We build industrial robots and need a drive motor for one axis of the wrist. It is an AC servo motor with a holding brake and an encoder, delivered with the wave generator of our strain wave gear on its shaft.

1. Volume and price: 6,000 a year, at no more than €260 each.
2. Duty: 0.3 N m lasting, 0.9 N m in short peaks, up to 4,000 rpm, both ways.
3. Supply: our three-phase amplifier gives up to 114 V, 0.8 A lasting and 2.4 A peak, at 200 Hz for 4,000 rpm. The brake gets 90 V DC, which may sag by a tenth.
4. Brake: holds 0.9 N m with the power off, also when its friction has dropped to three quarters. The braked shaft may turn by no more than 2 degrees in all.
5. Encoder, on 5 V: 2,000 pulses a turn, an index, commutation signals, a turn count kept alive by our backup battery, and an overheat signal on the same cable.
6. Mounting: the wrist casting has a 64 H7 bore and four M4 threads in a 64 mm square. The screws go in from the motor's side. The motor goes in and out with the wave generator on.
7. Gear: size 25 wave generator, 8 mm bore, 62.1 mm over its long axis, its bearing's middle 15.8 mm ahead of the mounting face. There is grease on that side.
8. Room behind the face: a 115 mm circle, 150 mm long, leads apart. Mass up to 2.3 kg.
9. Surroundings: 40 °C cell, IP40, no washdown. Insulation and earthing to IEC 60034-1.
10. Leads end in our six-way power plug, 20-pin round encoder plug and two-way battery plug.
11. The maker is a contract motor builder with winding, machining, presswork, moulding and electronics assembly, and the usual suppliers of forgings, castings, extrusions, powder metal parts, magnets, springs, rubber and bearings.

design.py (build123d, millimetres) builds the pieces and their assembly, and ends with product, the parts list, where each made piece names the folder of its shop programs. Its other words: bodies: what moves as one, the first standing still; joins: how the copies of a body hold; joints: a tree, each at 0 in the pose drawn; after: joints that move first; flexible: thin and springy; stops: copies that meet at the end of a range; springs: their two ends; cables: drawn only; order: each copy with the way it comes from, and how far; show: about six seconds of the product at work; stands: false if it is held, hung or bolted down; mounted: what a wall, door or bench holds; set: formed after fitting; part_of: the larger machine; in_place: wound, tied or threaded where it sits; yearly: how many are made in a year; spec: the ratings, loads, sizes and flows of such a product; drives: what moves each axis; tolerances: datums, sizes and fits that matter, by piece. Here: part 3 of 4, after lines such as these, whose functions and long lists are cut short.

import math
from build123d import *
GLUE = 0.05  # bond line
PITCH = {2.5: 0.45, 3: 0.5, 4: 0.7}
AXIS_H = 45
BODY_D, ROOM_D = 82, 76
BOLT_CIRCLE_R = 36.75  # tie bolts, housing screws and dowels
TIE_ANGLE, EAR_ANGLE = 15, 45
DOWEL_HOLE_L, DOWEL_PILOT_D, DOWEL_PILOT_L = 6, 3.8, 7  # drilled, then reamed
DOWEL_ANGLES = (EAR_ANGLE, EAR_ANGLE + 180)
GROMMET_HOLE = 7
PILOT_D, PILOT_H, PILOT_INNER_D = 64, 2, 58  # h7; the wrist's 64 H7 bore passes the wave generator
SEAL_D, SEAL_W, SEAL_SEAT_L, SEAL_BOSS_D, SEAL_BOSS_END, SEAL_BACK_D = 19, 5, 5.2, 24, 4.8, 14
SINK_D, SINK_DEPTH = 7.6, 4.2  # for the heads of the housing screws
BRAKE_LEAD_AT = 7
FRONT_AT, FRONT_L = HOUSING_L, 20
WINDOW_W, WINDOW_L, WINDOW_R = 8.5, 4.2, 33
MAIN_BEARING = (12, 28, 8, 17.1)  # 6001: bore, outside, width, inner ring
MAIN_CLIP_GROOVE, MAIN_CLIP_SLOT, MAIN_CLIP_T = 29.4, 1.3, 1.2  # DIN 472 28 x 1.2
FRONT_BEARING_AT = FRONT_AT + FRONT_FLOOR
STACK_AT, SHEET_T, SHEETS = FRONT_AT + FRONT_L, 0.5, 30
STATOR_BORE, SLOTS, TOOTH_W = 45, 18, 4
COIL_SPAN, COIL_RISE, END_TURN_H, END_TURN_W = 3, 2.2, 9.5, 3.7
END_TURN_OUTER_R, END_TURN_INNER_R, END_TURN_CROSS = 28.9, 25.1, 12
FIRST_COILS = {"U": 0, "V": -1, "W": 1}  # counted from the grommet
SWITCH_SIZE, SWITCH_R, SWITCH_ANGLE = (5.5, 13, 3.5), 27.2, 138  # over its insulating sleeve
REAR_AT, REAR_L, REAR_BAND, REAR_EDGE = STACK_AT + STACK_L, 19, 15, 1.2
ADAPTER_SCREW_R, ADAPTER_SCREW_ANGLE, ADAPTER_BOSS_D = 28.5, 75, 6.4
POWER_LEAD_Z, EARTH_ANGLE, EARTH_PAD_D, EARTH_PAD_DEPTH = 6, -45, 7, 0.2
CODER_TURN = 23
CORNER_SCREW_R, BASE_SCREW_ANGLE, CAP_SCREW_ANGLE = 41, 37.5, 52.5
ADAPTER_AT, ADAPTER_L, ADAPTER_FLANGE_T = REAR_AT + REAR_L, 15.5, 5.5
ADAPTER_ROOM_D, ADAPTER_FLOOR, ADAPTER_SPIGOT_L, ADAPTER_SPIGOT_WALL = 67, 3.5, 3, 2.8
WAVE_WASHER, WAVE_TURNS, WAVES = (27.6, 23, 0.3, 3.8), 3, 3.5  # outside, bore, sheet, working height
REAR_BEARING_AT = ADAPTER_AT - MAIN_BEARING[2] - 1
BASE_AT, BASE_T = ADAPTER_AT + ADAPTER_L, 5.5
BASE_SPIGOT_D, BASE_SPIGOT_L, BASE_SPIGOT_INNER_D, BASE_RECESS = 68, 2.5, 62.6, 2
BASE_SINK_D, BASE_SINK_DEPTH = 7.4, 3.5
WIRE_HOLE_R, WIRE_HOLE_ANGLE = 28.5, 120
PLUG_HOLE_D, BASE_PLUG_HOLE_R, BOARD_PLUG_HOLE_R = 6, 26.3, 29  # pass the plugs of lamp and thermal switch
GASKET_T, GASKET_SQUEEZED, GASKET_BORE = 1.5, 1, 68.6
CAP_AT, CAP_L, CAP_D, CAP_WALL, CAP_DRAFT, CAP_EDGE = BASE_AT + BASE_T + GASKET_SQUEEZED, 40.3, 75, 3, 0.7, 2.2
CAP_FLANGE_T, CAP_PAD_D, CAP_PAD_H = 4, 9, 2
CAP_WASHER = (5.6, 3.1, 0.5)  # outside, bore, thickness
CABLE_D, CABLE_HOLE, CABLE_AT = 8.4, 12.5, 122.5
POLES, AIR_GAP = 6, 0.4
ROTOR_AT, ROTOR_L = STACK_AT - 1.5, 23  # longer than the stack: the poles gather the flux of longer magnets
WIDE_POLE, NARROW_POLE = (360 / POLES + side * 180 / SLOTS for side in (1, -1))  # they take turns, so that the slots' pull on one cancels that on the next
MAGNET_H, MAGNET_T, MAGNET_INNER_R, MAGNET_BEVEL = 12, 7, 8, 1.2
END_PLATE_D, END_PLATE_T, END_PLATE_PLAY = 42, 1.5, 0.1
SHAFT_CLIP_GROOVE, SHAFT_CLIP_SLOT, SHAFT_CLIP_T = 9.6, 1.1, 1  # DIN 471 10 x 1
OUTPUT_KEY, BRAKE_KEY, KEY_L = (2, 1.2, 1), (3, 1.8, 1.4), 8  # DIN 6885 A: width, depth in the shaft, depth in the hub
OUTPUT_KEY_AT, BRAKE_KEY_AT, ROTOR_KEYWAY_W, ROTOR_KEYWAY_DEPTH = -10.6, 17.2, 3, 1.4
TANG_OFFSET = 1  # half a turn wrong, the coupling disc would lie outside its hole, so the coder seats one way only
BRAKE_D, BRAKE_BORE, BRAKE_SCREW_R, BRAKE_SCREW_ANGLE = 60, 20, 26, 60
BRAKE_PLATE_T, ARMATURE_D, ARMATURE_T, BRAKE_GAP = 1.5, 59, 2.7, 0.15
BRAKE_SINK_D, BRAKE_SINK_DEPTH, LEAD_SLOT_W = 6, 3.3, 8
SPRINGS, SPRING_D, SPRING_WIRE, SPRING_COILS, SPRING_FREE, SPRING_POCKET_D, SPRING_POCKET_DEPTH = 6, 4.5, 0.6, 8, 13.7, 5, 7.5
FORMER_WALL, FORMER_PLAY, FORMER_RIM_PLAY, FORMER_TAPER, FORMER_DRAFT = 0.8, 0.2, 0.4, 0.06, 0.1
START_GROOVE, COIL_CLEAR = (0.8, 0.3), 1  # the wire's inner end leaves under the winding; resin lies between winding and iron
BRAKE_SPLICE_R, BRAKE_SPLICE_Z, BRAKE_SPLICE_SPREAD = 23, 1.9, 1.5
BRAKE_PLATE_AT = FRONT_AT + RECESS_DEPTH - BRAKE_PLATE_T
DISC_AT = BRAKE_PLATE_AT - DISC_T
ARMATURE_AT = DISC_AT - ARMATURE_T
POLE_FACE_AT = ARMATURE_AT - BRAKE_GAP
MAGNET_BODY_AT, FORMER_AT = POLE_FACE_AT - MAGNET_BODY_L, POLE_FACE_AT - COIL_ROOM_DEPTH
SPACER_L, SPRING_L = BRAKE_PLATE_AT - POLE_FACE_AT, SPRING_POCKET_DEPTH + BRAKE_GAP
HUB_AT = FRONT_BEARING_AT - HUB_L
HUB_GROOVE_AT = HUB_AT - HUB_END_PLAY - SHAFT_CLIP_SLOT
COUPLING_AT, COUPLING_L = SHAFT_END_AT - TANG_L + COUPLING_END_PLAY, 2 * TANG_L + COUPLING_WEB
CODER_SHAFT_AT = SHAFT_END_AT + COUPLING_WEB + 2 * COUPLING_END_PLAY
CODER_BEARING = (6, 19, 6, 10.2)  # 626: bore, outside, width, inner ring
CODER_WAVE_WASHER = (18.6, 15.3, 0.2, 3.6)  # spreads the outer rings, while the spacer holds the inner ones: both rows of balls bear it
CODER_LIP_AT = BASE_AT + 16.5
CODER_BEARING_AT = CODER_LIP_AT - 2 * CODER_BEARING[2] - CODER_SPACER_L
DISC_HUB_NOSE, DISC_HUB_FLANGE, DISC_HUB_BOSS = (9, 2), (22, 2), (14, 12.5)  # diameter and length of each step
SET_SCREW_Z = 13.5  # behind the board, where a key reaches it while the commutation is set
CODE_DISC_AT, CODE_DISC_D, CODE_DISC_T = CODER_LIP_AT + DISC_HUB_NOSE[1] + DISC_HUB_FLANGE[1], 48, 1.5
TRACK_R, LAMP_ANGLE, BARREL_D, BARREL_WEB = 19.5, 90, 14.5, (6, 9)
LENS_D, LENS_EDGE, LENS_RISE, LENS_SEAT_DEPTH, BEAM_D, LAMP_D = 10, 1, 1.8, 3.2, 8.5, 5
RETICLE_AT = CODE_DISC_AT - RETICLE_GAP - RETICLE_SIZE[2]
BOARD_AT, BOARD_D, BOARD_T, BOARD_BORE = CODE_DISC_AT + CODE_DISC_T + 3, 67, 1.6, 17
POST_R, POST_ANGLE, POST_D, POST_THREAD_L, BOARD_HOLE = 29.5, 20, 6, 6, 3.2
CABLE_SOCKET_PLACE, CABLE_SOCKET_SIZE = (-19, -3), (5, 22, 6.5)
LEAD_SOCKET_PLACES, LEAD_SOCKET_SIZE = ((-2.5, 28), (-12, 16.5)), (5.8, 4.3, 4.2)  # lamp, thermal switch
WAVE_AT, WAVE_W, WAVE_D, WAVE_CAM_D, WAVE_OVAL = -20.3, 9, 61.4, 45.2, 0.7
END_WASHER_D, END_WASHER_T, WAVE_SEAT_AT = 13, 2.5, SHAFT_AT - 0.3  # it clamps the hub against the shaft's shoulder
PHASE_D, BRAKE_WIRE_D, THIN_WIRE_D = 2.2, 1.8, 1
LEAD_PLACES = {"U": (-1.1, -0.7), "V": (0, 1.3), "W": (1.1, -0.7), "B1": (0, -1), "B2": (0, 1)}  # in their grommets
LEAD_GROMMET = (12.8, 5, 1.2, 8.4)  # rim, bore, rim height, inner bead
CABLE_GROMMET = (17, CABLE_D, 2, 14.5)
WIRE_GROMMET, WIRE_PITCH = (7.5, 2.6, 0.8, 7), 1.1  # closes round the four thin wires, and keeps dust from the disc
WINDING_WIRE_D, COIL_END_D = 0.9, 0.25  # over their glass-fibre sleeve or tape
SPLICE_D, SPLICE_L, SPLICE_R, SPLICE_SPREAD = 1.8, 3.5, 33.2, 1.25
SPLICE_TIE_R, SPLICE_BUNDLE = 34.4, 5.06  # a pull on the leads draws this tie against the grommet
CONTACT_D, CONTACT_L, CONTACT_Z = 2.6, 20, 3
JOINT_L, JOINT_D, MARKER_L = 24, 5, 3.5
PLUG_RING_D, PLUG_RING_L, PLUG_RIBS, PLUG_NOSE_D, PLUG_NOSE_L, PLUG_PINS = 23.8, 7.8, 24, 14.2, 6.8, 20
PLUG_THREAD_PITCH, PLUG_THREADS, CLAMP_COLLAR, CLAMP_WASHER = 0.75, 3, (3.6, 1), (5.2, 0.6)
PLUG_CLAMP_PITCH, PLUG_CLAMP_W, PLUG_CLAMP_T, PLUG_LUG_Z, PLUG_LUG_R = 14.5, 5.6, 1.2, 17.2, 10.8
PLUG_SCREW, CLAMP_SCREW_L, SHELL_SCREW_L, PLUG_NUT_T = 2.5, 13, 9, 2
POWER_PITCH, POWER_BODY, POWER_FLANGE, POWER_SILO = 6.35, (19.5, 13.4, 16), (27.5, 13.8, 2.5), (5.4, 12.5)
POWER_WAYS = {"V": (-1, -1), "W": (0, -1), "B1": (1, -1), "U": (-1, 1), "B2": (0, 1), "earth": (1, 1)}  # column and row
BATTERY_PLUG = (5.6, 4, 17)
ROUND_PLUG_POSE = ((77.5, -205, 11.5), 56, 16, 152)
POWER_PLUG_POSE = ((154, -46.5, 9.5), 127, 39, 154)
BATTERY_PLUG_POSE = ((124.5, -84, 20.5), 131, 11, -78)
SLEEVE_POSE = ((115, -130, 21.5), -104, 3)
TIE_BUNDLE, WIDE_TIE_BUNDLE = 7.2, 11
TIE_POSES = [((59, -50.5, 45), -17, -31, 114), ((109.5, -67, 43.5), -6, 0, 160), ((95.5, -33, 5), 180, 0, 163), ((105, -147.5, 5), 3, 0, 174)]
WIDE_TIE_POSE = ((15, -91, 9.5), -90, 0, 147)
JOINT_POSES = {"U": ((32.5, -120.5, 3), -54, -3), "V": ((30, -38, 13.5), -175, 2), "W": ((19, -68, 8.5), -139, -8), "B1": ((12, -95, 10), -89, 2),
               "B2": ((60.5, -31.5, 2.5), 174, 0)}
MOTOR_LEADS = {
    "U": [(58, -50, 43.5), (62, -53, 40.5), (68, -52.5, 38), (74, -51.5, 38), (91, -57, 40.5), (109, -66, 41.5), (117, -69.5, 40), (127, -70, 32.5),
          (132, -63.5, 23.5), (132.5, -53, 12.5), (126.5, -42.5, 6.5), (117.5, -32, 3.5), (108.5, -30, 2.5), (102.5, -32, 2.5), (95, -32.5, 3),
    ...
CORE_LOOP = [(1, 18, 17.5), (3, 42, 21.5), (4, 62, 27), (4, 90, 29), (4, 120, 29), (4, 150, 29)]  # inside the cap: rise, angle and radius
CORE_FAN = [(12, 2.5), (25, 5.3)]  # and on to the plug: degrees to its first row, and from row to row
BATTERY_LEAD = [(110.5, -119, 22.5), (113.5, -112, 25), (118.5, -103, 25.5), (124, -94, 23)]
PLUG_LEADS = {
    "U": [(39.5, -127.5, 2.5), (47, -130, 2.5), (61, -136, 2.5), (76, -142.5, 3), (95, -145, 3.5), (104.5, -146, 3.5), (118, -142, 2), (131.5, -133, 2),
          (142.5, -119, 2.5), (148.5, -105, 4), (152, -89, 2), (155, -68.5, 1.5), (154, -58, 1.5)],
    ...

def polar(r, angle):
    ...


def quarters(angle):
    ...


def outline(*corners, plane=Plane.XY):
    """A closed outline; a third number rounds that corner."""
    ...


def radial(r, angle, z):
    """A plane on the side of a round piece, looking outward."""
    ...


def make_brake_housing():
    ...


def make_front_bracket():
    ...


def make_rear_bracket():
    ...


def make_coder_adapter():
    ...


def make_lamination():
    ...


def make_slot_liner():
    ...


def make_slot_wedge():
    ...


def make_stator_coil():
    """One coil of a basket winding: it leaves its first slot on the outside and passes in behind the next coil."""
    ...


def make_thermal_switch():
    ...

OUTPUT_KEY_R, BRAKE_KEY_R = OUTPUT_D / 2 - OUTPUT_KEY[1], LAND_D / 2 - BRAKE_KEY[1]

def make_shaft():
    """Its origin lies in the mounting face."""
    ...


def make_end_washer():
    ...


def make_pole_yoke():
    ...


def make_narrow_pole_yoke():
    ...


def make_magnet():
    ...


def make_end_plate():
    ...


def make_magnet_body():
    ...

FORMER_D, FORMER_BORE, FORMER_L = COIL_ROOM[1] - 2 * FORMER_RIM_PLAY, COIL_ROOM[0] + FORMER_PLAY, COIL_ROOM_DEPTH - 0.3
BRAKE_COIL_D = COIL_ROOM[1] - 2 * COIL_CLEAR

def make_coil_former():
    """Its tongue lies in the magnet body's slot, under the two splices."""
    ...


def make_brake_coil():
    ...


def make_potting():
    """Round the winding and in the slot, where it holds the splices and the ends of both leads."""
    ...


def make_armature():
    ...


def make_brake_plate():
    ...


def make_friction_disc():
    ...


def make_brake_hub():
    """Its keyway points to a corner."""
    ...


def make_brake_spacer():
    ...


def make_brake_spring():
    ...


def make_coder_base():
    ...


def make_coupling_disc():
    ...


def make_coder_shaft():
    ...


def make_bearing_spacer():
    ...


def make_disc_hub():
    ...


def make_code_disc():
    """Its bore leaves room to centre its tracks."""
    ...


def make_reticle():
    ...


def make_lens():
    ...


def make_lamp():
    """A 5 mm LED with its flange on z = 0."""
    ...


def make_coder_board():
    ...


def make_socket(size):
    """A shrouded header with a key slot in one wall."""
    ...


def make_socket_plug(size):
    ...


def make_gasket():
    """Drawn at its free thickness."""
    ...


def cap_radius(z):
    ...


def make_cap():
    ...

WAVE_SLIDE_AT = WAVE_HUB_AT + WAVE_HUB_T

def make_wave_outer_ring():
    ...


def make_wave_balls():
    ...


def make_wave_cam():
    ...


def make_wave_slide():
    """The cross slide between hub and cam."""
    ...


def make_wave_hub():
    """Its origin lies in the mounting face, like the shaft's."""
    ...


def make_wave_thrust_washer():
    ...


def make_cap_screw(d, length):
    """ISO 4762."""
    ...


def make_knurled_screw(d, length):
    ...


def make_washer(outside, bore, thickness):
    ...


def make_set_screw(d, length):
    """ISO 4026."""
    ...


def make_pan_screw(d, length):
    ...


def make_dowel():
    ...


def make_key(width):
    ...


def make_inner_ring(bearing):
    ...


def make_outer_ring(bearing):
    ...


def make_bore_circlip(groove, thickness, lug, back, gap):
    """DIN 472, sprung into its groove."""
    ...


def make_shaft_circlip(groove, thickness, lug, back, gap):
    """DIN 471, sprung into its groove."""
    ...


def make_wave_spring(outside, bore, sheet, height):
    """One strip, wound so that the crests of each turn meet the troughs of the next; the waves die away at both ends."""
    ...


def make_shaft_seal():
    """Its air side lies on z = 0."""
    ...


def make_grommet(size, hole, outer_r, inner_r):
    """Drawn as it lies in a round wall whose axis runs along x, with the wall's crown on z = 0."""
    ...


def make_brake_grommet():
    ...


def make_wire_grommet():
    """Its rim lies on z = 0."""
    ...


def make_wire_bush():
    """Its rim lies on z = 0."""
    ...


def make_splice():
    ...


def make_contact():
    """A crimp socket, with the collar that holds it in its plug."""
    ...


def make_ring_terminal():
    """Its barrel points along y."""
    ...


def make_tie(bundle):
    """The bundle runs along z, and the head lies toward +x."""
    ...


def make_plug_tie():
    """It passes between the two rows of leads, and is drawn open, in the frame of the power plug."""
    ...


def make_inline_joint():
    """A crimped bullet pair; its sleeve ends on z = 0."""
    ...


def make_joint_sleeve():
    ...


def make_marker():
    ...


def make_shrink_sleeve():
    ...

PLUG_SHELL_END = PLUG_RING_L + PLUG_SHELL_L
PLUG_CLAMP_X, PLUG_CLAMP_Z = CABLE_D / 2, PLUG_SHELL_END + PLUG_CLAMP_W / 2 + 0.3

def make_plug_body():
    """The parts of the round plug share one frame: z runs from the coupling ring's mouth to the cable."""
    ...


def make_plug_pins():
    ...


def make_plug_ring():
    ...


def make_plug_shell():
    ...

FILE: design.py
def make_plug_clamp():
    with BuildPart() as clamp:
        with BuildSketch(Plane.YZ.offset(PLUG_CLAMP_X)), Locations((0, PLUG_CLAMP_Z)):
            SlotCenterToCenter(PLUG_CLAMP_PITCH, PLUG_CLAMP_W)
            with GridLocations(PLUG_CLAMP_PITCH, 0, 2, 1):
                Circle(PLUG_SCREW / 2, mode=Mode.SUBTRACT)
        extrude(amount=PLUG_CLAMP_T)
        with BuildSketch(Plane.YZ.offset(PLUG_CLAMP_X + PLUG_CLAMP_T)), Locations((-PLUG_CLAMP_PITCH / 2, PLUG_CLAMP_Z)):  # drawn collar of the tapped hole
            Circle(CLAMP_COLLAR[0] / 2)
            Circle(PLUG_SCREW / 2, mode=Mode.SUBTRACT)
        extrude(amount=CLAMP_COLLAR[1])
    return clamp.part


def make_plug_nut():
    with BuildPart() as nut:
        with BuildSketch():
            RegularPolygon(2.75, 6)
            Circle(PLUG_SCREW / 2, mode=Mode.SUBTRACT)
        extrude(amount=PLUG_NUT_T)
    return nut.part

def make_power_plug():
    """Six ways in two rows; the leads go in at z = 0, and the latch lies toward -y."""
    width, height, length = POWER_BODY
    with BuildPart() as plug:
        Box(*POWER_FLANGE, align=(Align.CENTER, Align.CENTER, Align.MIN))
        Box(*POWER_BODY, align=(Align.CENTER, Align.CENTER, Align.MIN))
        fillet(plug.edges().filter_by(Axis.Z), 0.8)
        with Locations((0, 0, length)), GridLocations(POWER_PITCH, POWER_PITCH, 3, 2):
            Cylinder(POWER_SILO[0] / 2, POWER_SILO[1], align=(Align.CENTER, Align.CENTER, Align.MIN))
        top = -height / 2
        extrude(outline((top + 1, 13), (top - 1.5, 13), (top - 1.5, 6), (top - 3.4, 6), (top - 3.4, 7.5), (top - 2.9, 8), (top - 2.9, length),
                        (top - 1.7, length + 0.5), (top - 1.2, length + 9), (top + 0.2, length + 9), (top + 0.2, length), (top + 1, length),
                        plane=Plane.YZ), 5.8, both=True)
        with Locations((0, top - 2.7, length + 4)):
            Box(4.2, 6, 5.5, mode=Mode.SUBTRACT)  # the latch's window
        with GridLocations(POWER_PITCH, POWER_PITCH, 3, 2):
            Hole(2.2, CONTACT_Z + 3)
            with Locations((0, 0, CONTACT_Z)):
                add(make_contact(), mode=Mode.SUBTRACT)
            with Locations((0, 0, length + POWER_SILO[1])):
                Hole(POWER_SILO[0] / 2 - 0.6, POWER_SILO[1] + 1)
    return plug.part


def make_battery_plug():
    width, height, length = BATTERY_PLUG
    with BuildPart() as plug:
        Box(width, height, length, align=(Align.CENTER, Align.CENTER, Align.MIN))
        with Locations((0, 0, length - 8)):
            Box(width + 1.6, height + 1.6, 8, align=(Align.CENTER, Align.CENTER, Align.MIN))
        Box(width + 1, height + 1, 1.2, align=(Align.CENTER, Align.CENTER, Align.MIN))
        fillet(plug.edges().filter_by(Axis.Z), 0.4)
        with Locations((-width / 2 - 1.4, 0, length - 5)):
            Box(1.4, 2.6, 9)  # latch
        with GridLocations(2.5, 0, 2, 1):
            Box(2, 2.6, 6, mode=Mode.SUBTRACT)
    return plug.part


# ======== Places

MOTOR = Plane((0, 0, AXIS_H), (0, -1, 0), (1, 0, 0)).location
FORWARD = Rot(X=180)


def at(distance, angle=0, r=0):
    """That far behind the mounting face, turned about the axis, and r out from it."""
    return MOTOR * Rot(Z=angle) * Pos(r, 0, distance)


def outward(distance, angle, r):
    return MOTOR * radial(r, angle, distance).location


def on_board(place, height=0):
    return at(BOARD_AT + BOARD_T + height, CODER_TURN) * Pos(*place)


def posed(point, bearing, rise, roll=0):
    return Pos(*point) * Rot(Z=bearing + 90) * Rot(X=90 - rise) * Rot(Z=roll)


def spot(location):
    return [round(v, 2) for v in location.position]


def heading(location):
    return [round(v, 3) for v in location.z_axis.direction]


BRAKE_ANGLES = [BRAKE_SCREW_ANGLE + 120 * k for k in range(3)]
SPRING_ANGLES = [(k + 0.5) * 360 / SPRINGS for k in range(SPRINGS)]
COILS, PAIRS = SLOTS // 2, POLES // 2
PAIR_ANGLES = [k * 360 / PAIRS for k in range(PAIRS)]
ROUND_PLUG, POWER_PLUG, SMALL_PLUG = posed(*ROUND_PLUG_POSE), posed(*POWER_PLUG_POSE), posed(*BATTERY_PLUG_POSE)
JOINTS = {name: posed(*pose) for name, pose in JOINT_POSES.items()}
EARTH = outward(REAR_AT + POWER_LEAD_Z, EARTH_ANGLE, BODY_D / 2 - EARTH_PAD_DEPTH) * Rot(Z=180)
CONTACTS = {name: POWER_PLUG * Pos(column * POWER_PITCH, row * POWER_PITCH / 2, CONTACT_Z) for name, (column, row) in POWER_WAYS.items()}
SPLICES = {name: outward(REAR_AT + POWER_LEAD_Z, 0, SPLICE_R) * Pos(Vector(LEAD_PLACES[name]) * SPLICE_SPREAD) for name in "UVW"}
BRAKE_SPLICES = {name: outward(FORMER_AT + BRAKE_SPLICE_Z, 0, BRAKE_SPLICE_R) * Pos(Vector(LEAD_PLACES[name]) * BRAKE_SPLICE_SPREAD) for name in ("B1", "B2")}
GROMMET_R = (BODY_D / 2 + 0.05, ROOM_D / 2 - 0.4)
CAP_R = cap_radius(CABLE_AT - CAP_AT)
CAP_PADS = [at(CAP_AT + CAP_FLANGE_T + CAP_PAD_H, CODER_TURN + a, CORNER_SCREW_R) for a in quarters(CAP_SCREW_ANGLE)]
CLAMP_SCREWS = [ROUND_PLUG * Pos(PLUG_CLAMP_X + PLUG_CLAMP_T, PLUG_CLAMP_PITCH / 2, PLUG_CLAMP_Z) * Rot(Y=90),
                ROUND_PLUG * Pos(-PLUG_CLAMP_X, -PLUG_CLAMP_PITCH / 2, PLUG_CLAMP_Z) * Rot(Y=-90)]

if __name__ == "__main__":
    lamination, liner, wedge, coil = make_lamination(), make_slot_liner(), make_slot_wedge(), make_stator_coil()
    yoke, narrow_yoke, magnet, end_plate, dowel = make_pole_yoke(), make_narrow_pole_yoke(), make_magnet(), make_end_plate(), make_dowel()
    main_inner, main_outer = make_inner_ring(MAIN_BEARING), make_outer_ring(MAIN_BEARING)
    coder_inner, coder_outer = make_inner_ring(CODER_BEARING), make_outer_ring(CODER_BEARING)
    spring, spacer = make_brake_spring(), make_brake_spacer()
    m3x6, m3x8, m3x10, m3x18 = (make_cap_screw(3, length) for length in (6, 8, 10, 18))
    m3x12, cap_washer = make_knurled_screw(3, 12), make_washer(*CAP_WASHER)
    m4x10, m4x20, m4x40 = (make_cap_screw(4, length) for length in (10, 20, 40))
    tie, clamp_washer = make_tie(TIE_BUNDLE), make_washer(CLAMP_WASHER[0], PLUG_SCREW, CLAMP_WASHER[1])
    lead_socket, lead_plug = make_socket(LEAD_SOCKET_SIZE), make_socket_plug(LEAD_SOCKET_SIZE)
    splice, contact = make_splice(), make_contact()
    joint, joint_sleeve, marker = make_inline_joint(), make_joint_sleeve(), make_marker()
    clamp_screw, shell_screw, shell_nut = make_pan_screw(PLUG_SCREW, CLAMP_SCREW_L), make_pan_screw(PLUG_SCREW, SHELL_SCREW_L), make_plug_nut()
    main_bearings = (FRONT_BEARING_AT, REAR_BEARING_AT)
    coder_bearings = (CODER_BEARING_AT, CODER_LIP_AT - CODER_BEARING[2])
    assembly = Compound(children=[
        at(0) * make_brake_housing(),  # Brake housing-1
        at(FRONT_AT) * make_front_bracket(),  # Front bracket-1
        at(REAR_AT) * make_rear_bracket(),  # Rear bracket-1
        at(ADAPTER_AT, CODER_TURN) * make_coder_adapter(),  # Coder adapter-1
        *[at(STACK_AT + k * SHEET_T) * lamination for k in range(SHEETS)],  # Stator lamination
        *[at(STACK_AT, k * 360 / SLOTS) * liner for k in range(SLOTS)],  # Slot liner
        *[at(STACK_AT, k * 360 / SLOTS) * wedge for k in range(SLOTS)],  # Slot wedge
        *[at(STACK_AT, k * 360 / COILS) * coil for k in range(COILS)],  # Stator coil
        at(REAR_AT + END_TURN_H, SWITCH_ANGLE, SWITCH_R) * make_thermal_switch(),  # Thermal switch-1
        *[at(STACK_AT - DOWEL_HOLE_L, a, BOLT_CIRCLE_R) * dowel for a in DOWEL_ANGLES],  # Dowel
        *[at(FRONT_AT + WINDOW_L, a, BOLT_CIRCLE_R) * FORWARD * m4x40 for a in quarters(TIE_ANGLE)],  # Tie bolt
        *[at(SINK_DEPTH, a, BOLT_CIRCLE_R) * FORWARD * m4x20 for a in quarters(EAR_ANGLE)],  # Housing screw
        *[at(ADAPTER_AT + ADAPTER_FLOOR, a, ADAPTER_SCREW_R) * m3x10 for a in quarters(ADAPTER_SCREW_ANGLE)],  # Adapter screw
        at(SEAL_W - PILOT_H) * FORWARD * make_shaft_seal(),  # Shaft seal-1
        *[at(x) * main_outer for x in main_bearings],  # Main bearing outer ring
        *[at(x) * main_inner for x in main_bearings],  # Main bearing inner ring
        at(FRONT_BEARING_AT - MAIN_CLIP_T) * make_bore_circlip(MAIN_CLIP_GROOVE, MAIN_CLIP_T, 4.8, 2.9, 5.4),  # Main bearing circlip-1
        at(REAR_BEARING_AT + MAIN_BEARING[2]) * make_wave_spring(*WAVE_WASHER),  # Wave spring washer-1
        at(0) * make_shaft(),  # Shaft-1
        *[at(x) * end_plate for x in (ROTOR_AT - END_PLATE_T, ROTOR_AT + ROTOR_L)],  # Rotor end plate
        *[at(ROTOR_AT, a) * yoke for a in PAIR_ANGLES],  # Rotor pole yoke
        *[at(ROTOR_AT, a + 360 / POLES) * narrow_yoke for a in PAIR_ANGLES],  # Narrow pole yoke
        *[at(ROTOR_AT + GLUE, a + side * WIDE_POLE / 2, MAGNET_INNER_R) * magnet for a in PAIR_ANGLES for side in (-1, 1)],  # Rotor magnet
        outward(OUTPUT_KEY_AT, 0, OUTPUT_KEY_R) * make_key(OUTPUT_KEY[0]),  # Output key-1
        outward(BRAKE_KEY_AT, 0, BRAKE_KEY_R) * make_key(BRAKE_KEY[0]),  # Brake key-1
        at(HUB_AT) * make_brake_hub(),  # Brake hub-1
        at(HUB_GROOVE_AT) * make_shaft_circlip(SHAFT_CLIP_GROOVE, SHAFT_CLIP_T, 3.3, 1.8, 2.4),  # Hub circlip-1
        at(BRAKE_PLATE_AT) * make_brake_plate(),  # Brake plate-1
        at(DISC_AT, 45) * make_friction_disc(),  # Friction disc-1
        at(ARMATURE_AT) * make_armature(),  # Brake armature-1
        at(MAGNET_BODY_AT) * make_magnet_body(),  # Brake magnet body-1
        at(FORMER_AT) * make_coil_former(),  # Coil former-1
        at(FORMER_AT) * make_brake_coil(),  # Brake coil-1
        *[place * splice for place in BRAKE_SPLICES.values()],  # Brake splice
        at(FORMER_AT) * make_potting(),  # Potting resin-1
        *[at(ARMATURE_AT - SPRING_L, a, BRAKE_SCREW_R) * spring for a in SPRING_ANGLES],  # Brake spring
        *[at(POLE_FACE_AT, a, BRAKE_SCREW_R) * spacer for a in BRAKE_ANGLES],  # Brake spacer
        *[at(MAGNET_BODY_AT + BRAKE_SINK_DEPTH, a, BRAKE_SCREW_R) * FORWARD * m3x18 for a in BRAKE_ANGLES],  # Brake screw
        at(COUPLING_AT) * make_coupling_disc(),  # Coupling disc-1
        at(BASE_AT, CODER_TURN) * make_coder_base(),  # Coder base-1
        *[at(BASE_AT + BASE_T - BASE_SINK_DEPTH, CODER_TURN + a, CORNER_SCREW_R) * m4x10 for a in quarters(BASE_SCREW_ANGLE)],  # Coder screw
        at(CODER_SHAFT_AT, -90) * make_coder_shaft(),  # Coder shaft-1
        *[at(x) * coder_outer for x in coder_bearings],  # Coder bearing outer ring
        *[at(x) * coder_inner for x in coder_bearings],  # Coder bearing inner ring
        at(CODER_BEARING_AT + CODER_BEARING[2]) * make_bearing_spacer(),  # Bearing spacer-1
        at(CODER_BEARING_AT + CODER_BEARING[2]) * make_wave_spring(*CODER_WAVE_WASHER),  # Coder wave spring washer-1
        at(CODER_LIP_AT, 90) * make_disc_hub(),  # Disc hub-1
        outward(CODER_LIP_AT + SET_SCREW_Z, 90, DISC_HUB_BOSS[0] / 2) * make_set_screw(3, 4),  # Set screw-1
        at(CODE_DISC_AT) * make_code_disc(),  # Encoder disc-1
        at(RETICLE_AT, CODER_TURN + LAMP_ANGLE, TRACK_R) * make_reticle(),  # Reticle-1
        at(RETICLE_AT - LENS_SEAT_DEPTH, CODER_TURN + LAMP_ANGLE, TRACK_R) * make_lens(),  # Lens-1
        at(BASE_AT + BASE_RECESS - 1, CODER_TURN + LAMP_ANGLE, TRACK_R) * make_lamp(),  # Lamp-1
        at(BOARD_AT, CODER_TURN) * make_coder_board(),  # Encoder board-1
        *[on_board(polar(POST_R, POST_ANGLE + 120 * k)) * m3x6 for k in range(3)],  # Board screw
        on_board(CABLE_SOCKET_PLACE) * make_socket(CABLE_SOCKET_SIZE),  # Cable socket-1
        on_board(CABLE_SOCKET_PLACE) * make_socket_plug(CABLE_SOCKET_SIZE),  # Cable plug-1
        *[on_board(place) * lead_socket for place in LEAD_SOCKET_PLACES],  # Lead socket
        *[on_board(place) * lead_plug for place in LEAD_SOCKET_PLACES],  # Lead plug
        at(CAP_AT - (GASKET_T + GASKET_SQUEEZED) / 2, CODER_TURN) * make_gasket(),  # Gasket-1
        at(CAP_AT, CODER_TURN) * make_cap(),  # Cap-1
        *[pad * cap_washer for pad in CAP_PADS],  # Cap washer
        *[pad * Pos(Z=CAP_WASHER[2]) * m3x12 for pad in CAP_PADS],  # Cap screw
        at(0) * make_wave_hub(),  # Wave generator hub-1
        at(WAVE_SLIDE_AT) * make_wave_slide(),  # Wave generator slide-1
        at(WAVE_AT) * make_wave_cam(),  # Wave generator cam-1
        at(WAVE_AT) * make_wave_balls(),  # Wave generator balls-1
        at(WAVE_AT) * make_wave_outer_ring(),  # Wave generator ring-1
        at(WAVE_AT + WAVE_W) * make_wave_thrust_washer(),  # Wave generator washer-1
        at(WAVE_SEAT_AT - END_WASHER_T) * make_end_washer(),  # End washer-1
        at(WAVE_SEAT_AT - END_WASHER_T) * FORWARD * m3x8,  # End screw-1
        outward(BRAKE_LEAD_AT, 0, GROMMET_R[0]) * make_brake_grommet(),  # Brake grommet-1
        outward(REAR_AT + POWER_LEAD_Z, 0, GROMMET_R[0]) * make_grommet(LEAD_GROMMET, GROMMET_HOLE, *GROMMET_R),  # Lead grommet-1
        outward(CABLE_AT, 0, CAP_R) * make_grommet(CABLE_GROMMET, CABLE_HOLE, CAP_R, CAP_R - CAP_WALL),  # Cable grommet-1
        at(BASE_AT + BASE_T, CODER_TURN + WIRE_HOLE_ANGLE, BASE_PLUG_HOLE_R) * make_wire_grommet(),  # Wire grommet-1
        at(ADAPTER_AT + ADAPTER_FLOOR, CODER_TURN + WIRE_HOLE_ANGLE, WIRE_HOLE_R) * make_wire_bush(),  # Wire bush-1
        *[place * splice for place in SPLICES.values()],  # Winding splice
        outward(REAR_AT + POWER_LEAD_Z, 0, SPLICE_TIE_R) * Rot(Z=90) * make_tie(SPLICE_BUNDLE),  # Splice tie-1
        EARTH * make_ring_terminal(),  # Earth terminal-1
        EARTH * Pos(Z=0.8) * m3x6,  # Earth screw-1
        *[posed(*pose) * tie for pose in TIE_POSES],  # Cable tie
        posed(*WIDE_TIE_POSE) * make_tie(WIDE_TIE_BUNDLE),  # Wide cable tie-1
        outward(CABLE_AT, 0, CAP_R - CAP_WALL - 4.4) * Rot(Z=90) * make_tie(CABLE_D),  # Strain relief tie-1
        *[place * joint for place in JOINTS.values()],  # Inline joint
        *[place * joint_sleeve for place in JOINTS.values()],  # Joint sleeve
        JOINTS["U"] * Pos(Z=1) * marker,  # Red marker-1
        JOINTS["V"] * Pos(Z=2) * marker,  # White marker-1
        JOINTS["W"] * Pos(Z=1) * marker,  # Blue marker-1
        JOINTS["B1"] * Pos(Z=1) * marker,  # Yellow marker-1
        POWER_PLUG * make_power_plug(),  # Power plug-1
        *[place * contact for place in CONTACTS.values()],  # Power plug contact
        POWER_PLUG * make_plug_tie(),  # Plug tie-1
        SMALL_PLUG * make_battery_plug(),  # Battery plug-1
        posed(*SLEEVE_POSE) * make_shrink_sleeve(),  # Shrink sleeve-1
        ROUND_PLUG * make_plug_body(),  # Coder plug body-1
        ROUND_PLUG * make_plug_pins(),  # Coder plug pins-1
        ROUND_PLUG * make_plug_ring(),  # Coder plug ring-1
        ROUND_PLUG * make_plug_shell(),  # Coder plug shell-1
        ROUND_PLUG * make_plug_clamp(),  # Coder plug clamp-1
        *[place * clamp_washer for place in CLAMP_SCREWS],  # Coder plug washer
        *[place * Pos(Z=CLAMP_WASHER[1]) * clamp_screw for place in CLAMP_SCREWS],  # Coder plug clamp screw
        *[ROUND_PLUG * Rot(Z=a) * Pos(PLUG_LUG_R, -3.5, PLUG_LUG_Z) * Rot(X=90) * shell_screw for a in (0, 180)],  # Coder plug shell screw
        *[ROUND_PLUG * Rot(Z=a) * Pos(PLUG_LUG_R, 3.5, PLUG_LUG_Z) * Rot(X=-90) * shell_nut for a in (0, 180)],  # Coder plug nut
    ])


# ======== Wiring

def lead(d, finish, start, points, end):
    """A lead that leaves start along its z axis, runs through the points and arrives along end's z axis."""
    places = [start.position, *map(Vector, points), end.position]
    steps = [b - a for a, b in zip(places, places[1:])]
    ways = [(a.normalized() * b.length + b.normalized() * a.length).normalized() for a, b in zip(steps, steps[1:])]
    ways = [start.z_axis.direction, *ways, end.z_axis.direction]
    return {"d": d, "finish": finish, "through": [["frame", [round(v, 2) for v in p], [round(v, 3) for v in w]] for p, w in zip(places, ways)]}


def motor_lead(name):
    """From its splice on the winding or the brake's coil, out through the grommet, to its inline joint."""
    place, end = Pos(*LEAD_PLACES[name]), JOINTS[name] * Pos(Z=4 - JOINT_L)
    if name in SPLICES:
        mouth = outward(REAR_AT + POWER_LEAD_Z, 0, BODY_D / 2) * place
        return lead(PHASE_D, "black rubber", SPLICES[name] * Pos(Z=SPLICE_L), [spot(mouth), *MOTOR_LEADS[name]], end)
    potted, mouth = BRAKE_SPLICES[name] * Pos(Z=BRAKE_D / 2 - BRAKE_SPLICE_R), outward(BRAKE_LEAD_AT, 0, ROOM_D / 2) * place
    return lead(BRAKE_WIRE_D, "#d8c820 plastic", BRAKE_SPLICES[name] * Pos(Z=SPLICE_L), [spot(potted), spot(mouth), *MOTOR_LEADS[name]], end)


def brake_coil_ends():
    """The inner end comes out along the former's groove, the outer one off the top layer."""
    groove = FORMER_AT + FORMER_WALL - START_GROOVE[1] / 2
    inner, outer = outward(groove, 0, FORMER_BORE / 2 + 2 * FORMER_WALL), BRAKE_SPLICES["B2"] * Pos(Z=BRAKE_COIL_D / 2 - BRAKE_SPLICE_R)
    return [lead(COIL_END_D, "copper", inner, [spot(outward(groove, 0, BRAKE_COIL_D / 2 - 1)), spot(outward(groove, 0, BRAKE_COIL_D / 2))], BRAKE_SPLICES["B1"]),
            lead(COIL_END_D, "copper", outer, [], BRAKE_SPLICES["B2"])]


def plug_lead(name):
    """From its inline joint, through its marker, to its contact in the power plug."""
    return lead(PHASE_D, "black rubber", JOINTS[name] * Pos(Z=-4), [spot(JOINTS[name] * Pos(Z=MARKER_L + 1)), *PLUG_LEADS[name]], CONTACTS[name])


def coder_cable():
    """Straight through the cap's grommet, and straight through the round plug's clamp."""
    grommet = [spot(outward(CABLE_AT, 0, r)) for r in (CAP_R - 6, CAP_R + 1)]
    clamp = spot(ROUND_PLUG * Pos(Z=PLUG_CLAMP_Z + PLUG_CLAMP_W / 2))
    return lead(CABLE_D, "black rubber", JACKET_END, [*grommet, *MOTOR_LEADS["coder"], clamp], ROUND_PLUG * Pos(Z=PLUG_SHELL_END - 4) * FORWARD)


SLEEVING = "#e8dcb8 plastic"


def along_coil(distance, angle, r, way=1):
    """A place on the end turns, looking round the axis."""
    return at(distance, angle, r) * Rot(X=-90 * way)


def winding_wires():
    """Each phase runs from its splice through three coils in series; the last three coils meet in the star point."""
    pitch, rim, wires = 360 / COILS, END_TURN_OUTER_R + END_TURN_W / 2, []
    front, back, span = STACK_AT - END_TURN_H, REAR_AT + END_TURN_H, COIL_SPAN * 360 / SLOTS
    for name, first in FIRST_COILS.items():
        start, x = SPLICES[name] * FORWARD, SPLICES[name].position.X
        reach = first * pitch + 10
        way = math.copysign(1, reach)
        points = [spot(at(x, angle, rim + 0.6 * WINDING_WIRE_D)) for angle in range(int(5 * way), int(reach - 4 * way), int(10 * way))]
        wires.append(lead(WINDING_WIRE_D, SLEEVING, start, points, along_coil(x, reach, rim, way)))
        for coil in (first, first + 3):
            leave, arrive = coil * pitch + span - 10, (coil + 3) * pitch + 10
            points = [spot(at(front - 0.6 * WINDING_WIRE_D, leave + (arrive - leave) * k / 4,
                              END_TURN_INNER_R + (END_TURN_OUTER_R - END_TURN_INNER_R) * k / 4)) for k in (1, 2, 3)]
            wires.append(lead(WINDING_WIRE_D, SLEEVING, along_coil(front, leave, END_TURN_INNER_R), points, along_coil(front, arrive, END_TURN_OUTER_R)))
    for coil in sorted(FIRST_COILS.values())[:2]:
        leave = (coil + 6) * pitch + span - 10
        wires.append(lead(WINDING_WIRE_D, SLEEVING, along_coil(back, leave, END_TURN_INNER_R), [spot(at(back + 0.6, leave + pitch / 2, END_TURN_INNER_R))],
                          along_coil(back, leave + pitch, END_TURN_INNER_R)))
    return wires


def thin_place(distance, r, side, row):
    """One of the four thin wires, on their way through the castings and the board."""
    return at(distance, CODER_TURN + WIRE_HOLE_ANGLE, r) * Pos(side * WIRE_PITCH / 2, row * WIRE_PITCH / 2)


def thin_wire(start, points, side, row, plug):
    """On through the base's grommet, past the disc's rim, through the board, and in a bow to its plug."""
    way = [thin_place(x, BASE_PLUG_HOLE_R, side, row).position for x in (BASE_AT, BASE_AT + BASE_T + 2)]
    way += [thin_place(x, BOARD_PLUG_HOLE_R, side, row).position for x in (CODE_DISC_AT, BOARD_AT + 7)]
    end = on_board(plug, LEAD_SOCKET_SIZE[2] + 1) * Pos(-side * 0.6, 0) * FORWARD
    span = end.position - way[-1]
    bow = [way[-1] + span * (1 - x) / 2 + Vector(y * (span.length / 2 + 0.6 * side), 0, 0) for x, y in (polar(1, a) for a in (45, 90, 135))]
    return lead(THIN_WIRE_D, "white plastic", start, [*points, *way, *bow], end)


def lamp_wire(side):
    start = at(BASE_AT + BASE_RECESS - 5, CODER_TURN + LAMP_ANGLE, TRACK_R + 1.25 * side) * FORWARD
    foot = thin_place(BASE_AT - 3, BASE_PLUG_HOLE_R, side, -1).position
    return thin_wire(start, [(start.position + foot) / 2 - Vector(5.5, 0, 0), foot], side, -1, LEAD_SOCKET_PLACES[0])


def switch_wire(side):
    start, hole = (thin_place(x, WIRE_HOLE_R, side, 1) for x in (REAR_AT + END_TURN_H + SWITCH_SIZE[2], ADAPTER_AT + ADAPTER_FLOOR + 1))
    return thin_wire(start, [hole.position], side, 1, LEAD_SOCKET_PLACES[1])


def cable_cores():
    """The coder cable's cores go the long way round the cap's wall to the plug, so that the cap's rim lifts 50 mm clear of it."""
    cores, (top, last, outer) = [], CORE_LOOP[-1]
    for k in range(PLUG_PINS):
        row, column = divmod(k, 2)
        up, side = (column - 0.5) * 1.8 + (row % 2 - 0.5) * 0.9, (row - 4.5) * 0.55
        end = on_board(CABLE_SOCKET_PLACE, CABLE_SOCKET_SIZE[2] + 1) * Pos(2 * column - 1, 9 - 2 * row) * FORWARD
        fan = [(top, last + first + step * row, outer) for first, step in CORE_FAN]
        loop = [spot(at(CABLE_AT + rise + up, angle, r + side)) for rise, angle, r in CORE_LOOP + fan]
        cores.append(lead(0.7, "grey plastic", JACKET_END * Pos(up, -side) * FORWARD, [*loop, spot(end * Pos(-3.5, 0, -5 - 1.5 * column))], end))
    return cores


def battery_wire(side):
    """It leaves the cable near the round plug, is wound round it, and runs back along the sleeve and over the cable to its plug."""
    sleeve, r = posed(*SLEEVE_POSE), CABLE_D / 2 + THIN_WIRE_D / 2 + 0.4
    turns = [sleeve * Rot(Z=a) * Pos(r + max(0, a - 90) / 90, 0, 14 + side - (a + 180) / 90) for a in range(-180, 181, 45)]
    along = [sleeve * Rot(Z=a) * Pos(r + 1.8, 0.6 * side, z) for a, z in ((205, 3), (205, -6))]
    free = [(x + 0.5 * side, y - 0.2 * side, z - 0.4 * side) for x, y, z in BATTERY_LEAD]
    end = SMALL_PLUG * Pos(1.25 * side, 0, 3)
    return lead(THIN_WIRE_D, "#e6d2c0 plastic", turns[0] * Rot(X=-90), [*map(spot, turns[1:] + along), *free, spot(end * Pos(Z=-5))], end)


JACKET_END = outward(CABLE_AT, 0, 24)


def copies(name, count):
    return [f"{name}-{k + 1}" for k in range(count)]

def put(*names, way=(1, 0, 0), travel=40):
    return {"put": list(names), "from": list(way), "travel": travel}


def made(folder, material, finish):
    return {"folder": folder, "material": material, "finish": finish}


def bought(name, material, finish, grams):
    return {"bought": name, "material": material, "finish": finish, "grams": grams}


def close_fit(d, z, size, angle=90):
    return {"at": [round(v, 3) for v in (*polar(d / 2, angle), z)], "size": size, "position": 0.04, "ra": 0.8}


def close_face(point, band):
    return {"at": [round(v, 3) for v in point], "place": band}


def close_fits(seat, *fits, more=()):
    """The face that the piece seats on and its first fit are the datums."""
    features = [close_fit(*fit) for fit in fits]
    return {"general": "ISO 2768-mK", "datums": [[round(v, 3) for v in seat], features[0]["at"]], "features": [*features, *more]}


def close_length(r, length, band, more=()):
    """Between the two end faces, measured at that radius."""
    return {"general": "ISO 2768-mK", "datums": [[r, 0, 0]], "features": [close_face((r, 0, length), band), *more]}


def close_dowels(z, angles):
    return [{"at": [round(v, 3) for v in (*polar(BOLT_CIRCLE_R, angle), z)], "position": 0.03} for angle in angles]


def close_square(across_flats, z, angle):
    return [close_face((*polar(across_flats / 2, a), z), 0.015) for a in quarters(angle)]


def close_flanks(width, z):
    """Both sides of a tang or slot."""
    return [close_face((0, TANG_OFFSET + side * width / 2, z), 0.01) for side in (-1, 1)]


def plug_thread(male, start, end):
    return {"threads": [{"male": male, "d": PLUG_SCREW, "pitch": PITCH[PLUG_SCREW], "from": list(start), "to": list(end)}]}


def screw(name):
    return {"bought": f"{name} with thread lock", "finish": "blackened steel"}


BLACK, FRONT, AXIS = "#1c1c1f paint", (-1, 0, 0), [1, 0, 0]
WAVE = "wave generator of a size 25 strain wave gear, bore 8, with cross slide"
ROUND = "round plastic cable plug, 20 pins, with coupling ring, backshell and cable clamp"
POWER = "six-way latching power supply plug, 250 V 9 A, with crimp contacts"
BULLET = "bullet connector pair, 4 mm, with clear sleeve"
HEADER, SMALL_HEADER = "JST PHD 20-way header with crimp housing", "JST GH 2-way header with crimp housing"
SHEET_NAMES, COIL_NAMES = copies("Stator lamination", SHEETS), copies("Stator coil", COILS)
LINERS, WEDGES = copies("Slot liner", SLOTS), copies("Slot wedge", SLOTS)
YOKES, MAGNETS = [*copies("Rotor pole yoke", PAIRS), *copies("Narrow pole yoke", PAIRS)], copies("Rotor magnet", POLES)
SPACERS = copies("Brake spacer", len(BRAKE_ANGLES))
WAVE_PARTS = [f"Wave generator {part}-1" for part in ("hub", "slide", "cam", "balls", "ring", "washer")]
PLUG_PARTS = [*[f"Coder plug {part}-1" for part in ("body", "pins", "ring", "shell", "clamp")],
              *[name for part in ("washer", "clamp screw", "shell screw", "nut") for name in copies(f"Coder plug {part}", 2)]]

product = {
    "name": "AC servo motor with brake and encoder, for a robot's wrist",
    "yearly": 6000,
    "part_of": "industrial robot's wrist",
    "stands": False,
    "mounted": ["Brake housing-1"],
    "pieces": {
        "Brake housing": made("brake_housing", "aluminium A380", BLACK),
        "Front bracket": made("front_bracket", "aluminium A380", BLACK),
        "Rear bracket": made("rear_bracket", "aluminium A380", BLACK),
        "Coder adapter": made("coder_adapter", "aluminium A380", BLACK),
        "Coder base": made("coder_base", "aluminium A380", BLACK),
        "Cap": made("cap", "PBT-GF30", "#b5262a plastic"),
        "Gasket": made("gasket", "foam", "black rubber"),  # closed-cell sponge rubber
        "Stator lamination": made("lamination", "electrical steel M400-50A", BLACK),  # only the rim is painted, once the stack is bonded
        "Shaft": made("shaft", "steel C45", "bright steel"),
        "End washer": made("end_washer", "structural steel S355", "zinc steel"),
        "Rotor pole yoke": made("pole_yoke", "sintered steel", "grey steel"),  # soft magnetic iron powder
        "Narrow pole yoke": made("narrow_pole_yoke", "sintered steel", "grey steel"),
        "Rotor end plate": made("end_plate", "stainless steel 304", "stainless steel"),
        "Brake magnet body": made("magnet_body", "sintered steel", "blackened steel"),  # soft magnetic iron powder
        "Coil former": made("coil_former", "PA6-GF30", "white plastic"),
        "Brake armature": made("armature", "steel DC01", "blackened steel"),
        "Brake plate": made("brake_plate", "steel DC01", "blackened steel"),
        "Friction disc": made("friction_disc", "bakelite", "#5a4030 plastic"),  # phenolic-bonded brake lining, static friction 0.4 or more
        "Brake hub": made("brake_hub", "sintered steel", "grey steel"),
        "Brake spacer": {**made("brake_spacer", "stainless steel 304", "stainless steel"), "set": True},
        "Brake spring": made("brake_spring", "spring steel", "bright steel"),
        "Coupling disc": made("coupling_disc", "PBT-GF30", "white plastic"),
        "Coder shaft": made("coder_shaft", "stainless steel 303", "stainless steel"),
        "Bearing spacer": made("bearing_spacer", "aluminium 6061-T6", "aluminium"),
        "Disc hub": made("disc_hub", "aluminium 6061-T6", "aluminium"),
        "Encoder board": made("encoder_board", "FR4", "green"),
        "Stator coil": bought("enamelled copper wire 0.335 mm, class F, 160 turns, taped, varnished", "copper", "copper", 14.3),
        "Brake coil": bought("enamelled copper wire 0.09 mm, class F, 1880 turns, taped: brake coil 90 V 13 W, frees 1.6 N m", "copper", "copper", 13),
        "Potting resin": bought("epoxy potting resin, class F", "epoxy", "black plastic", 1.5),
        "Slot liner": {**bought("formed aramid paper slot liner, 0.25 mm", "aramid paper", "#e8dcb8 plastic", 0.1), "flexible": True},
        "Slot wedge": {**bought("formed aramid paper slot wedge, 0.25 mm", "aramid paper", "#e8dcb8 plastic", 0.05), "flexible": True},
        "Thermal switch": bought("bimetal winding protector with reinforced insulation, 4 kV sleeve over case and leads, opens at 140 C, 250 V 2 A", "steel",
                                 "white plastic", 1),
        "Rotor magnet": bought("ferrite block magnet 23 x 12 x 7 with two bevels, Y40, magnetised across the 7", "ferrite", "dark grey", 9.3),
        "Encoder disc": bought("chrome-on-glass encoder disc, 2000 lines, index and four commutation tracks", "glass", "clear", 7),
        "Reticle": bought("chrome-on-glass encoder reticle, 13 x 11 x 1", "glass", "clear", 0.3),
        "Lens": bought("singlet lens 10 mm, plano-convex, f 12 mm, glass", "glass", "clear", 0.4),
        "Lamp": {"bought": "LED 5", "finish": "clear"},  # infrared, 880 nm
        "Cable socket": bought(HEADER, "pa66", "natural white nylon", 1),
        "Cable plug": bought(HEADER, "pa66", "natural white nylon", 1),
        "Lead socket": bought(SMALL_HEADER, "pa66", "natural white nylon", 0.1),
        "Lead plug": bought(SMALL_HEADER, "pa66", "natural white nylon", 0.1),
        "Main bearing outer ring": {"bought": "BEARING 6001"},  # all four bearings are shielded, and their balls go round with a cage
        "Main bearing inner ring": {"bought": "BEARING 6001"},
        "Coder bearing outer ring": {"bought": "BEARING 626"},
        "Coder bearing inner ring": {"bought": "BEARING 626"},
        "Main bearing circlip": {**bought("bore circlip DIN 472 28 x 1.2, groove 29.4 x 1.3", "spring steel", "blackened spring steel", 1.8), "flexible": True},
        "Hub circlip": {**bought("shaft circlip DIN 471 10 x 1, groove 9.6 x 1.1", "spring steel", "blackened spring steel", 0.4), "flexible": True},
        "Wave spring washer": {**bought("crest-to-crest wave spring washer for a 28 bore, 3 turns, free 7.2, 50 N at 3.8, 14 N/mm", "spring steel",
                                        "bright steel", 1.3), "flexible": True},
        "Coder wave spring washer": {**bought("crest-to-crest wave spring washer for a 19 bore, 3 turns, free 6.3, 30 N at 3.6, 11 N/mm", "spring steel",
                                              "bright steel", 0.4), "flexible": True},
        "Shaft seal": bought("rotary shaft seal 10 x 19 x 5, type A, fkm", "rubber FKM", "black rubber", 2.5),
        "Output key": bought("parallel key DIN6885 A 2 x 2 x 8, steel C45", "steel C45", "bright steel", 0.24),
        "Brake key": bought("parallel key DIN6885 A 3 x 3 x 8, steel C45", "steel C45", "bright steel", 0.5),
        "Dowel": {"bought": "ISO2338 4x26"},
        "Tie bolt": screw("ISO4762 M4x40"),
        "Housing screw": screw("ISO4762 M4x20"),
        "Coder screw": screw("ISO4762 M4x10"),
        "End screw": screw("ISO4762 M3x8"),
        "Brake screw": screw("ISO4762 M3x18"),
        "Cap screw": screw("ISO4762 M3x12"),
        "Cap washer": bought("small plain washer 3.1 x 5.6 x 0.5", "steel", "blackened steel", 0.07),
        "Adapter screw": screw("ISO4762 M3x10"),
        "Board screw": screw("ISO4762 M3x6"),
        "Earth screw": screw("ISO4762 M3x6"),
        "Set screw": screw("ISO4026 M3x4"),
        "Wave generator hub": bought(WAVE, "steel", "bright steel", 65),
        "Wave generator slide": bought(WAVE, "steel", "grey steel", 24),
        "Wave generator cam": bought(WAVE, "steel", "#6b6152 steel", 96),
        "Wave generator balls": bought(WAVE, "steel", "#8a8478 steel", 18),
        "Wave generator ring": bought(WAVE, "steel", "bright steel", 17),
        "Wave generator washer": bought(WAVE, "bronze", "brass", 3),
        "Lead grommet": {**bought("rubber grommet for a 7 mm hole, 7 x 5, 3.5 mm wall", "rubber", "black rubber", 0.4), "flexible": True},
        "Brake grommet": {**bought("rubber plug grommet for a 7 mm hole, with a skin for two 1.8 mm leads", "rubber", "black rubber", 0.4), "flexible": True},
        "Cable grommet": {**bought("rubber grommet for a 12.5 mm hole, 12.5 x 8, 3 mm wall", "rubber", "black rubber", 1), "flexible": True},
        "Wire grommet": {**bought("split rubber grommet for a 6 mm hole, 6 x 2.5, 3.5 mm wall", "rubber", "black rubber", 0.15), "flexible": True},
        "Wire bush": {**bought("split rubber bush for a 6 mm hole, 3.5 long", "rubber", "black rubber", 0.1), "flexible": True},
        **{name: bought("insulated crimp splice for enamelled wire, 1.8 mm", "brass", "tin", 0.06) for name in ("Winding splice", "Brake splice")},
        "Earth terminal": bought("bare crimp ring terminal M3, 0.5-1.5 mm2", "copper", "tin", 0.6),
        **{name: {**bought("cable tie 2.5 x 100, nylon, 80 N", "pa66", "natural white nylon", 0.2), "flexible": True}
           for name in ("Cable tie", "Wide cable tie", "Plug tie", "Strain relief tie", "Splice tie")},
        "Inline joint": bought(BULLET, "brass", "tin", 1.2),
        "Joint sleeve": bought(BULLET, "PVC", "clear", 0.3),
        **{f"{colour} marker": bought("wire marker sleeve, 2.2 mm", "PVC", f"{colour.lower()} plastic", 0.03) for colour in ("Red", "White", "Blue", "Yellow")},
        "Shrink sleeve": bought("heat-shrink sleeve, 12 mm, glue-lined", "rubber", "black rubber", 0.8),
        "Power plug": bought(POWER, "pa66", "#e3d8b8 plastic", 6),
        "Power plug contact": bought(POWER, "brass", "tin", 0.5),
        "Battery plug": bought("two-way latching nylon plug, 2.5 mm pitch, 6 V", "pa66", "#e6dcd6 plastic", 0.7),
        "Coder plug body": bought(ROUND, "PC", "black plastic", 3),
        "Coder plug pins": bought(ROUND, "brass", "gold", 0.5),
        "Coder plug ring": bought(ROUND, "PC", "black plastic", 2),
        "Coder plug shell": {**bought(ROUND, "PC", "black plastic", 5),
                             **plug_thread(False, *[(x, PLUG_CLAMP_PITCH / 2, PLUG_CLAMP_Z) for x in (-PLUG_CLAMP_X, 0)])},
        "Coder plug clamp": {**bought(ROUND, "steel", "brass", 1),
                             **plug_thread(False, *[(PLUG_CLAMP_X + x, -PLUG_CLAMP_PITCH / 2, PLUG_CLAMP_Z) for x in (0, PLUG_CLAMP_T + CLAMP_COLLAR[1])])},
        "Coder plug washer": bought(ROUND, "steel", "brass", 0.07),
        "Coder plug clamp screw": {**bought(ROUND, "steel", "brass", 0.6), **plug_thread(True, (0, 0, 0), (0, 0, -CLAMP_SCREW_L))},
        "Coder plug shell screw": {**bought(ROUND, "steel", "copper", 0.4), **plug_thread(True, (0, 0, 0), (0, 0, -SHELL_SCREW_L))},
        "Coder plug nut": {**bought(ROUND, "steel", "brass", 0.2), **plug_thread(False, (0, 0, 0), (0, 0, PLUG_NUT_T))},
    },
    "bodies": {
        "frame": ["Front bracket-1"],
        # The friction disc floats along its hub, and the coupling disc and the wave generator's slide and cam float across the axis
        # In the robot the wave generator's ring turns with the flexspline, and its balls go round at about half of the shaft's speed
        "rotor": ["Shaft-1", *YOKES, *MAGNETS, *copies("Rotor end plate", 2), *copies("Main bearing inner ring", 2),
                  "Brake key-1", "Brake hub-1", "Hub circlip-1", "Friction disc-1",
                  "Output key-1", *WAVE_PARTS, "End washer-1", "End screw-1",
                  "Coupling disc-1", "Coder shaft-1", *copies("Coder bearing inner ring", 2), "Disc hub-1", "Set screw-1", "Encoder disc-1"],
        "armature": ["Brake armature-1"],
    },
    "joins": [
        *[[a, b, "glue"] for a, b in zip(SHEET_NAMES, SHEET_NAMES[1:])],  # bonding varnish on the strip
        *[[dowel_name, "Front bracket-1", "press"] for dowel_name in copies("Dowel", 2)],
        *[[name, "Dowel-1", "press"] for name in SHEET_NAMES],
        *[[name, SHEET_NAMES[0], "glue"] for name in LINERS],  # the dip varnish bonds liners, coils and wedges
        *[[name, LINERS[2 * k], "glue"] for k, name in enumerate(COIL_NAMES)],
        *[[a, b, "glue"] for a, b in zip(WEDGES, LINERS)],
        ["Thermal switch-1", "Stator coil-4", "glue"],  # laced to the end turns and varnished with them
        *[[name, "Shaft-1", "glue"] for name in copies("Rotor end plate", 2)],
        *[[name, plate, "glue"] for name in YOKES for plate in copies("Rotor end plate", 2)],
        *[[name, YOKES[k // 2], "glue"] for k, name in enumerate(MAGNETS)],
        *[[name, "Shaft-1", "press"] for name in copies("Main bearing inner ring", 2)],
        ["Brake hub-1", "Shaft-1", "glue"],  # retaining compound takes up the key's play
        *[[name, "Brake magnet body-1", "press"] for name in SPACERS], *[[name, "Brake plate-1", "stake"] for name in SPACERS],
        *[[name, "Coder shaft-1", "press"] for name in copies("Coder bearing inner ring", 2)],
        *[[name, "Coder base-1", "glue"] for name in copies("Coder bearing outer ring", 2)],
        ["Shaft seal-1", "Brake housing-1", "press"],
        *[["Potting resin-1", name, "glue"] for name in ("Brake magnet body-1", *copies("Brake splice", 2))],
        ["Wire bush-1", "Coder adapter-1", "press"], ["Wire grommet-1", "Coder base-1", "snap"],
        ["Wide cable tie-1", "Joint sleeve-4", "tie"], *[["Splice tie-1", name, "tie"] for name in copies("Winding splice", len(SPLICES))],
        ["Brake grommet-1", "Brake housing-1", "press"], ["Lead grommet-1", "Rear bracket-1", "snap"], ["Cable grommet-1", "Cap-1", "snap"],
        ["Coil former-1", "Brake magnet body-1", "glue"], ["Brake coil-1", "Coil former-1", "linked"],
        ["Encoder disc-1", "Disc hub-1", "glue"], ["Reticle-1", "Coder base-1", "glue"], ["Lens-1", "Coder base-1", "glue"], ["Lamp-1", "Coder base-1", "glue"],
        *[[name, "Encoder board-1", "solder"] for name in ("Cable socket-1", *copies("Lead socket", 2))],
    ],
    "joints": [
        {"name": "brake", "type": "slide", "on": "frame", "moves": "armature", "at": spot(at(ARMATURE_AT)), "axis": list(FRONT), "range": [0, BRAKE_GAP]},
        {"name": "shaft", "type": "hinge", "on": "frame", "moves": "rotor", "at": spot(at(0)), "axis": AXIS, "after": {"brake": BRAKE_GAP}},
    ],
    "stops": [{"joint": "brake", "at": 0, "between": ["Brake armature-1", "Friction disc-1"]},
              {"joint": "brake", "at": BRAKE_GAP, "between": ["Brake armature-1", "Brake magnet body-1"]}],
    "springs": [{"copy": f"Brake spring-{k + 1}", "from": ["frame", spot(at(ARMATURE_AT - SPRING_L, a, BRAKE_SCREW_R))],
                 "to": ["armature", spot(at(ARMATURE_AT, a, BRAKE_SCREW_R))]}
                for k, a in enumerate(SPRING_ANGLES)],
    "drives": [{"joint": "shaft", "by": ["Stator coil-1", "Rotor pole yoke-1"], "rated": 0.3, "peak": 0.9, "speed": 4000 * 6, "brake": True}],
    # Supply rails, all from the robot's cabinet, where the stop circuit cuts the first two:
    #   U, V, W  servo amplifier, 114 V, 0.8 A (2.4 A peak): power plug, inline joints, three black leads, stator coils in star
    #   B1, B2   brake rectifier, 90 V DC, 0.15 A: power plug, inline joints, two yellow leads, brake coil
    #   earth    power plug, black lead, ring terminal on the rear bracket, tie bolts on masked seats, front bracket, first dowel, stator sheets
    #   +5 V     axis card, 0.15 A: round plug, coder cable, encoder board, which feeds the lamp and passes on the thermal switch
    #   +6 V     backup battery, under 1 mA: battery plug, coder cable, the board's turn counter
    "cables": [
        *winding_wires(),
        *[motor_lead(name) for name in JOINTS],
        *[plug_lead(name) for name in JOINTS],
        lead(PHASE_D, "black rubber", EARTH * Pos(0, 9.5, 1.5) * Rot(X=-90), MOTOR_LEADS["earth"], CONTACTS["earth"]),
        coder_cable(),
        *cable_cores(),
        *[wire(side) for wire in (lamp_wire, switch_wire, battery_wire) for side in (-1, 1)],
        *brake_coil_ends(),
    ],
    "order": [
        put("Front bracket-1"),
        put(*copies("Dowel", 2)),
        {"group": "stator", "steps": [
            *[put(name) for name in SHEET_NAMES],
            put(*LINERS),
            *[{"put": [name], "in_place": "wound"} for name in COIL_NAMES],  # wound on a former, and drawn in through the slots' mouths
            put(*WEDGES),
            put("Thermal switch-1"),
            put(*copies("Winding splice", len(SPLICES))),
            {"put": ["Splice tie-1"], "in_place": "tied"}]},
        put("@stator"),  # pressed on along a mandrel, by a sleeve round the first dowel
        put("Rear bracket-1"),
        put(*copies("Tie bolt", 4), way=FRONT, travel=50),  # tightened on the mandrel, which centres the stack's bore on the two brackets
        {"put": ["Lead grommet-1"], "from": [0, -1, 0], "travel": 15},
        put("Main bearing outer ring-1", "Main bearing inner ring-1", way=FRONT),
        put("Main bearing circlip-1", way=FRONT),
        {"group": "rotor", "steps": [
            put("Shaft-1"),
            put("Rotor end plate-1", travel=50),
            put(*YOKES),
            put(*MAGNETS),
            put("Rotor end plate-2"),  # the set is bonded in a ring that centres the poles on the journals, then magnetised and balanced
            put("Main bearing outer ring-2", "Main bearing inner ring-2")]},
        put("@rotor", travel=110),  # the press bears on the front bearing's inner ring
        put("Wave spring washer-1"),
        put("Coder adapter-1"),
        put(*copies("Adapter screw", 4)),
        put("Wire bush-1"),  # once the thermal switch's plug has passed the hole
        {"put": ["Brake key-1"], "path": [[0, -4, 0], [-45, 0, 0]]},
        put("Brake hub-1", way=FRONT, travel=50),
        put("Hub circlip-1", way=FRONT),
        {"group": "brake", "steps": [  # built with the pockets upward
            put("Brake magnet body-1"),
            put(*SPACERS),
            {"group": "brake coil", "steps": [put("Coil former-1"), {"put": ["Brake coil-1"], "in_place": "wound"}]},
            put("@brake coil"),
            put(*copies("Brake splice", 2)),  # crimped to the coil's ends and the two leads beforehand, and laid in with the coil
            {"put": ["Potting resin-1"], "in_place": "poured"},
            put(*copies("Brake spring", SPRINGS)),
            put("Brake armature-1"),
            put("Friction disc-1"),  # on a square mandrel, which centres it until the springs grip it
            put("Brake plate-1")]},  # the spacers are riveted over it; then the brake is run in, and its gap, torque and release are tested
        put("@brake", way=FRONT, travel=50),
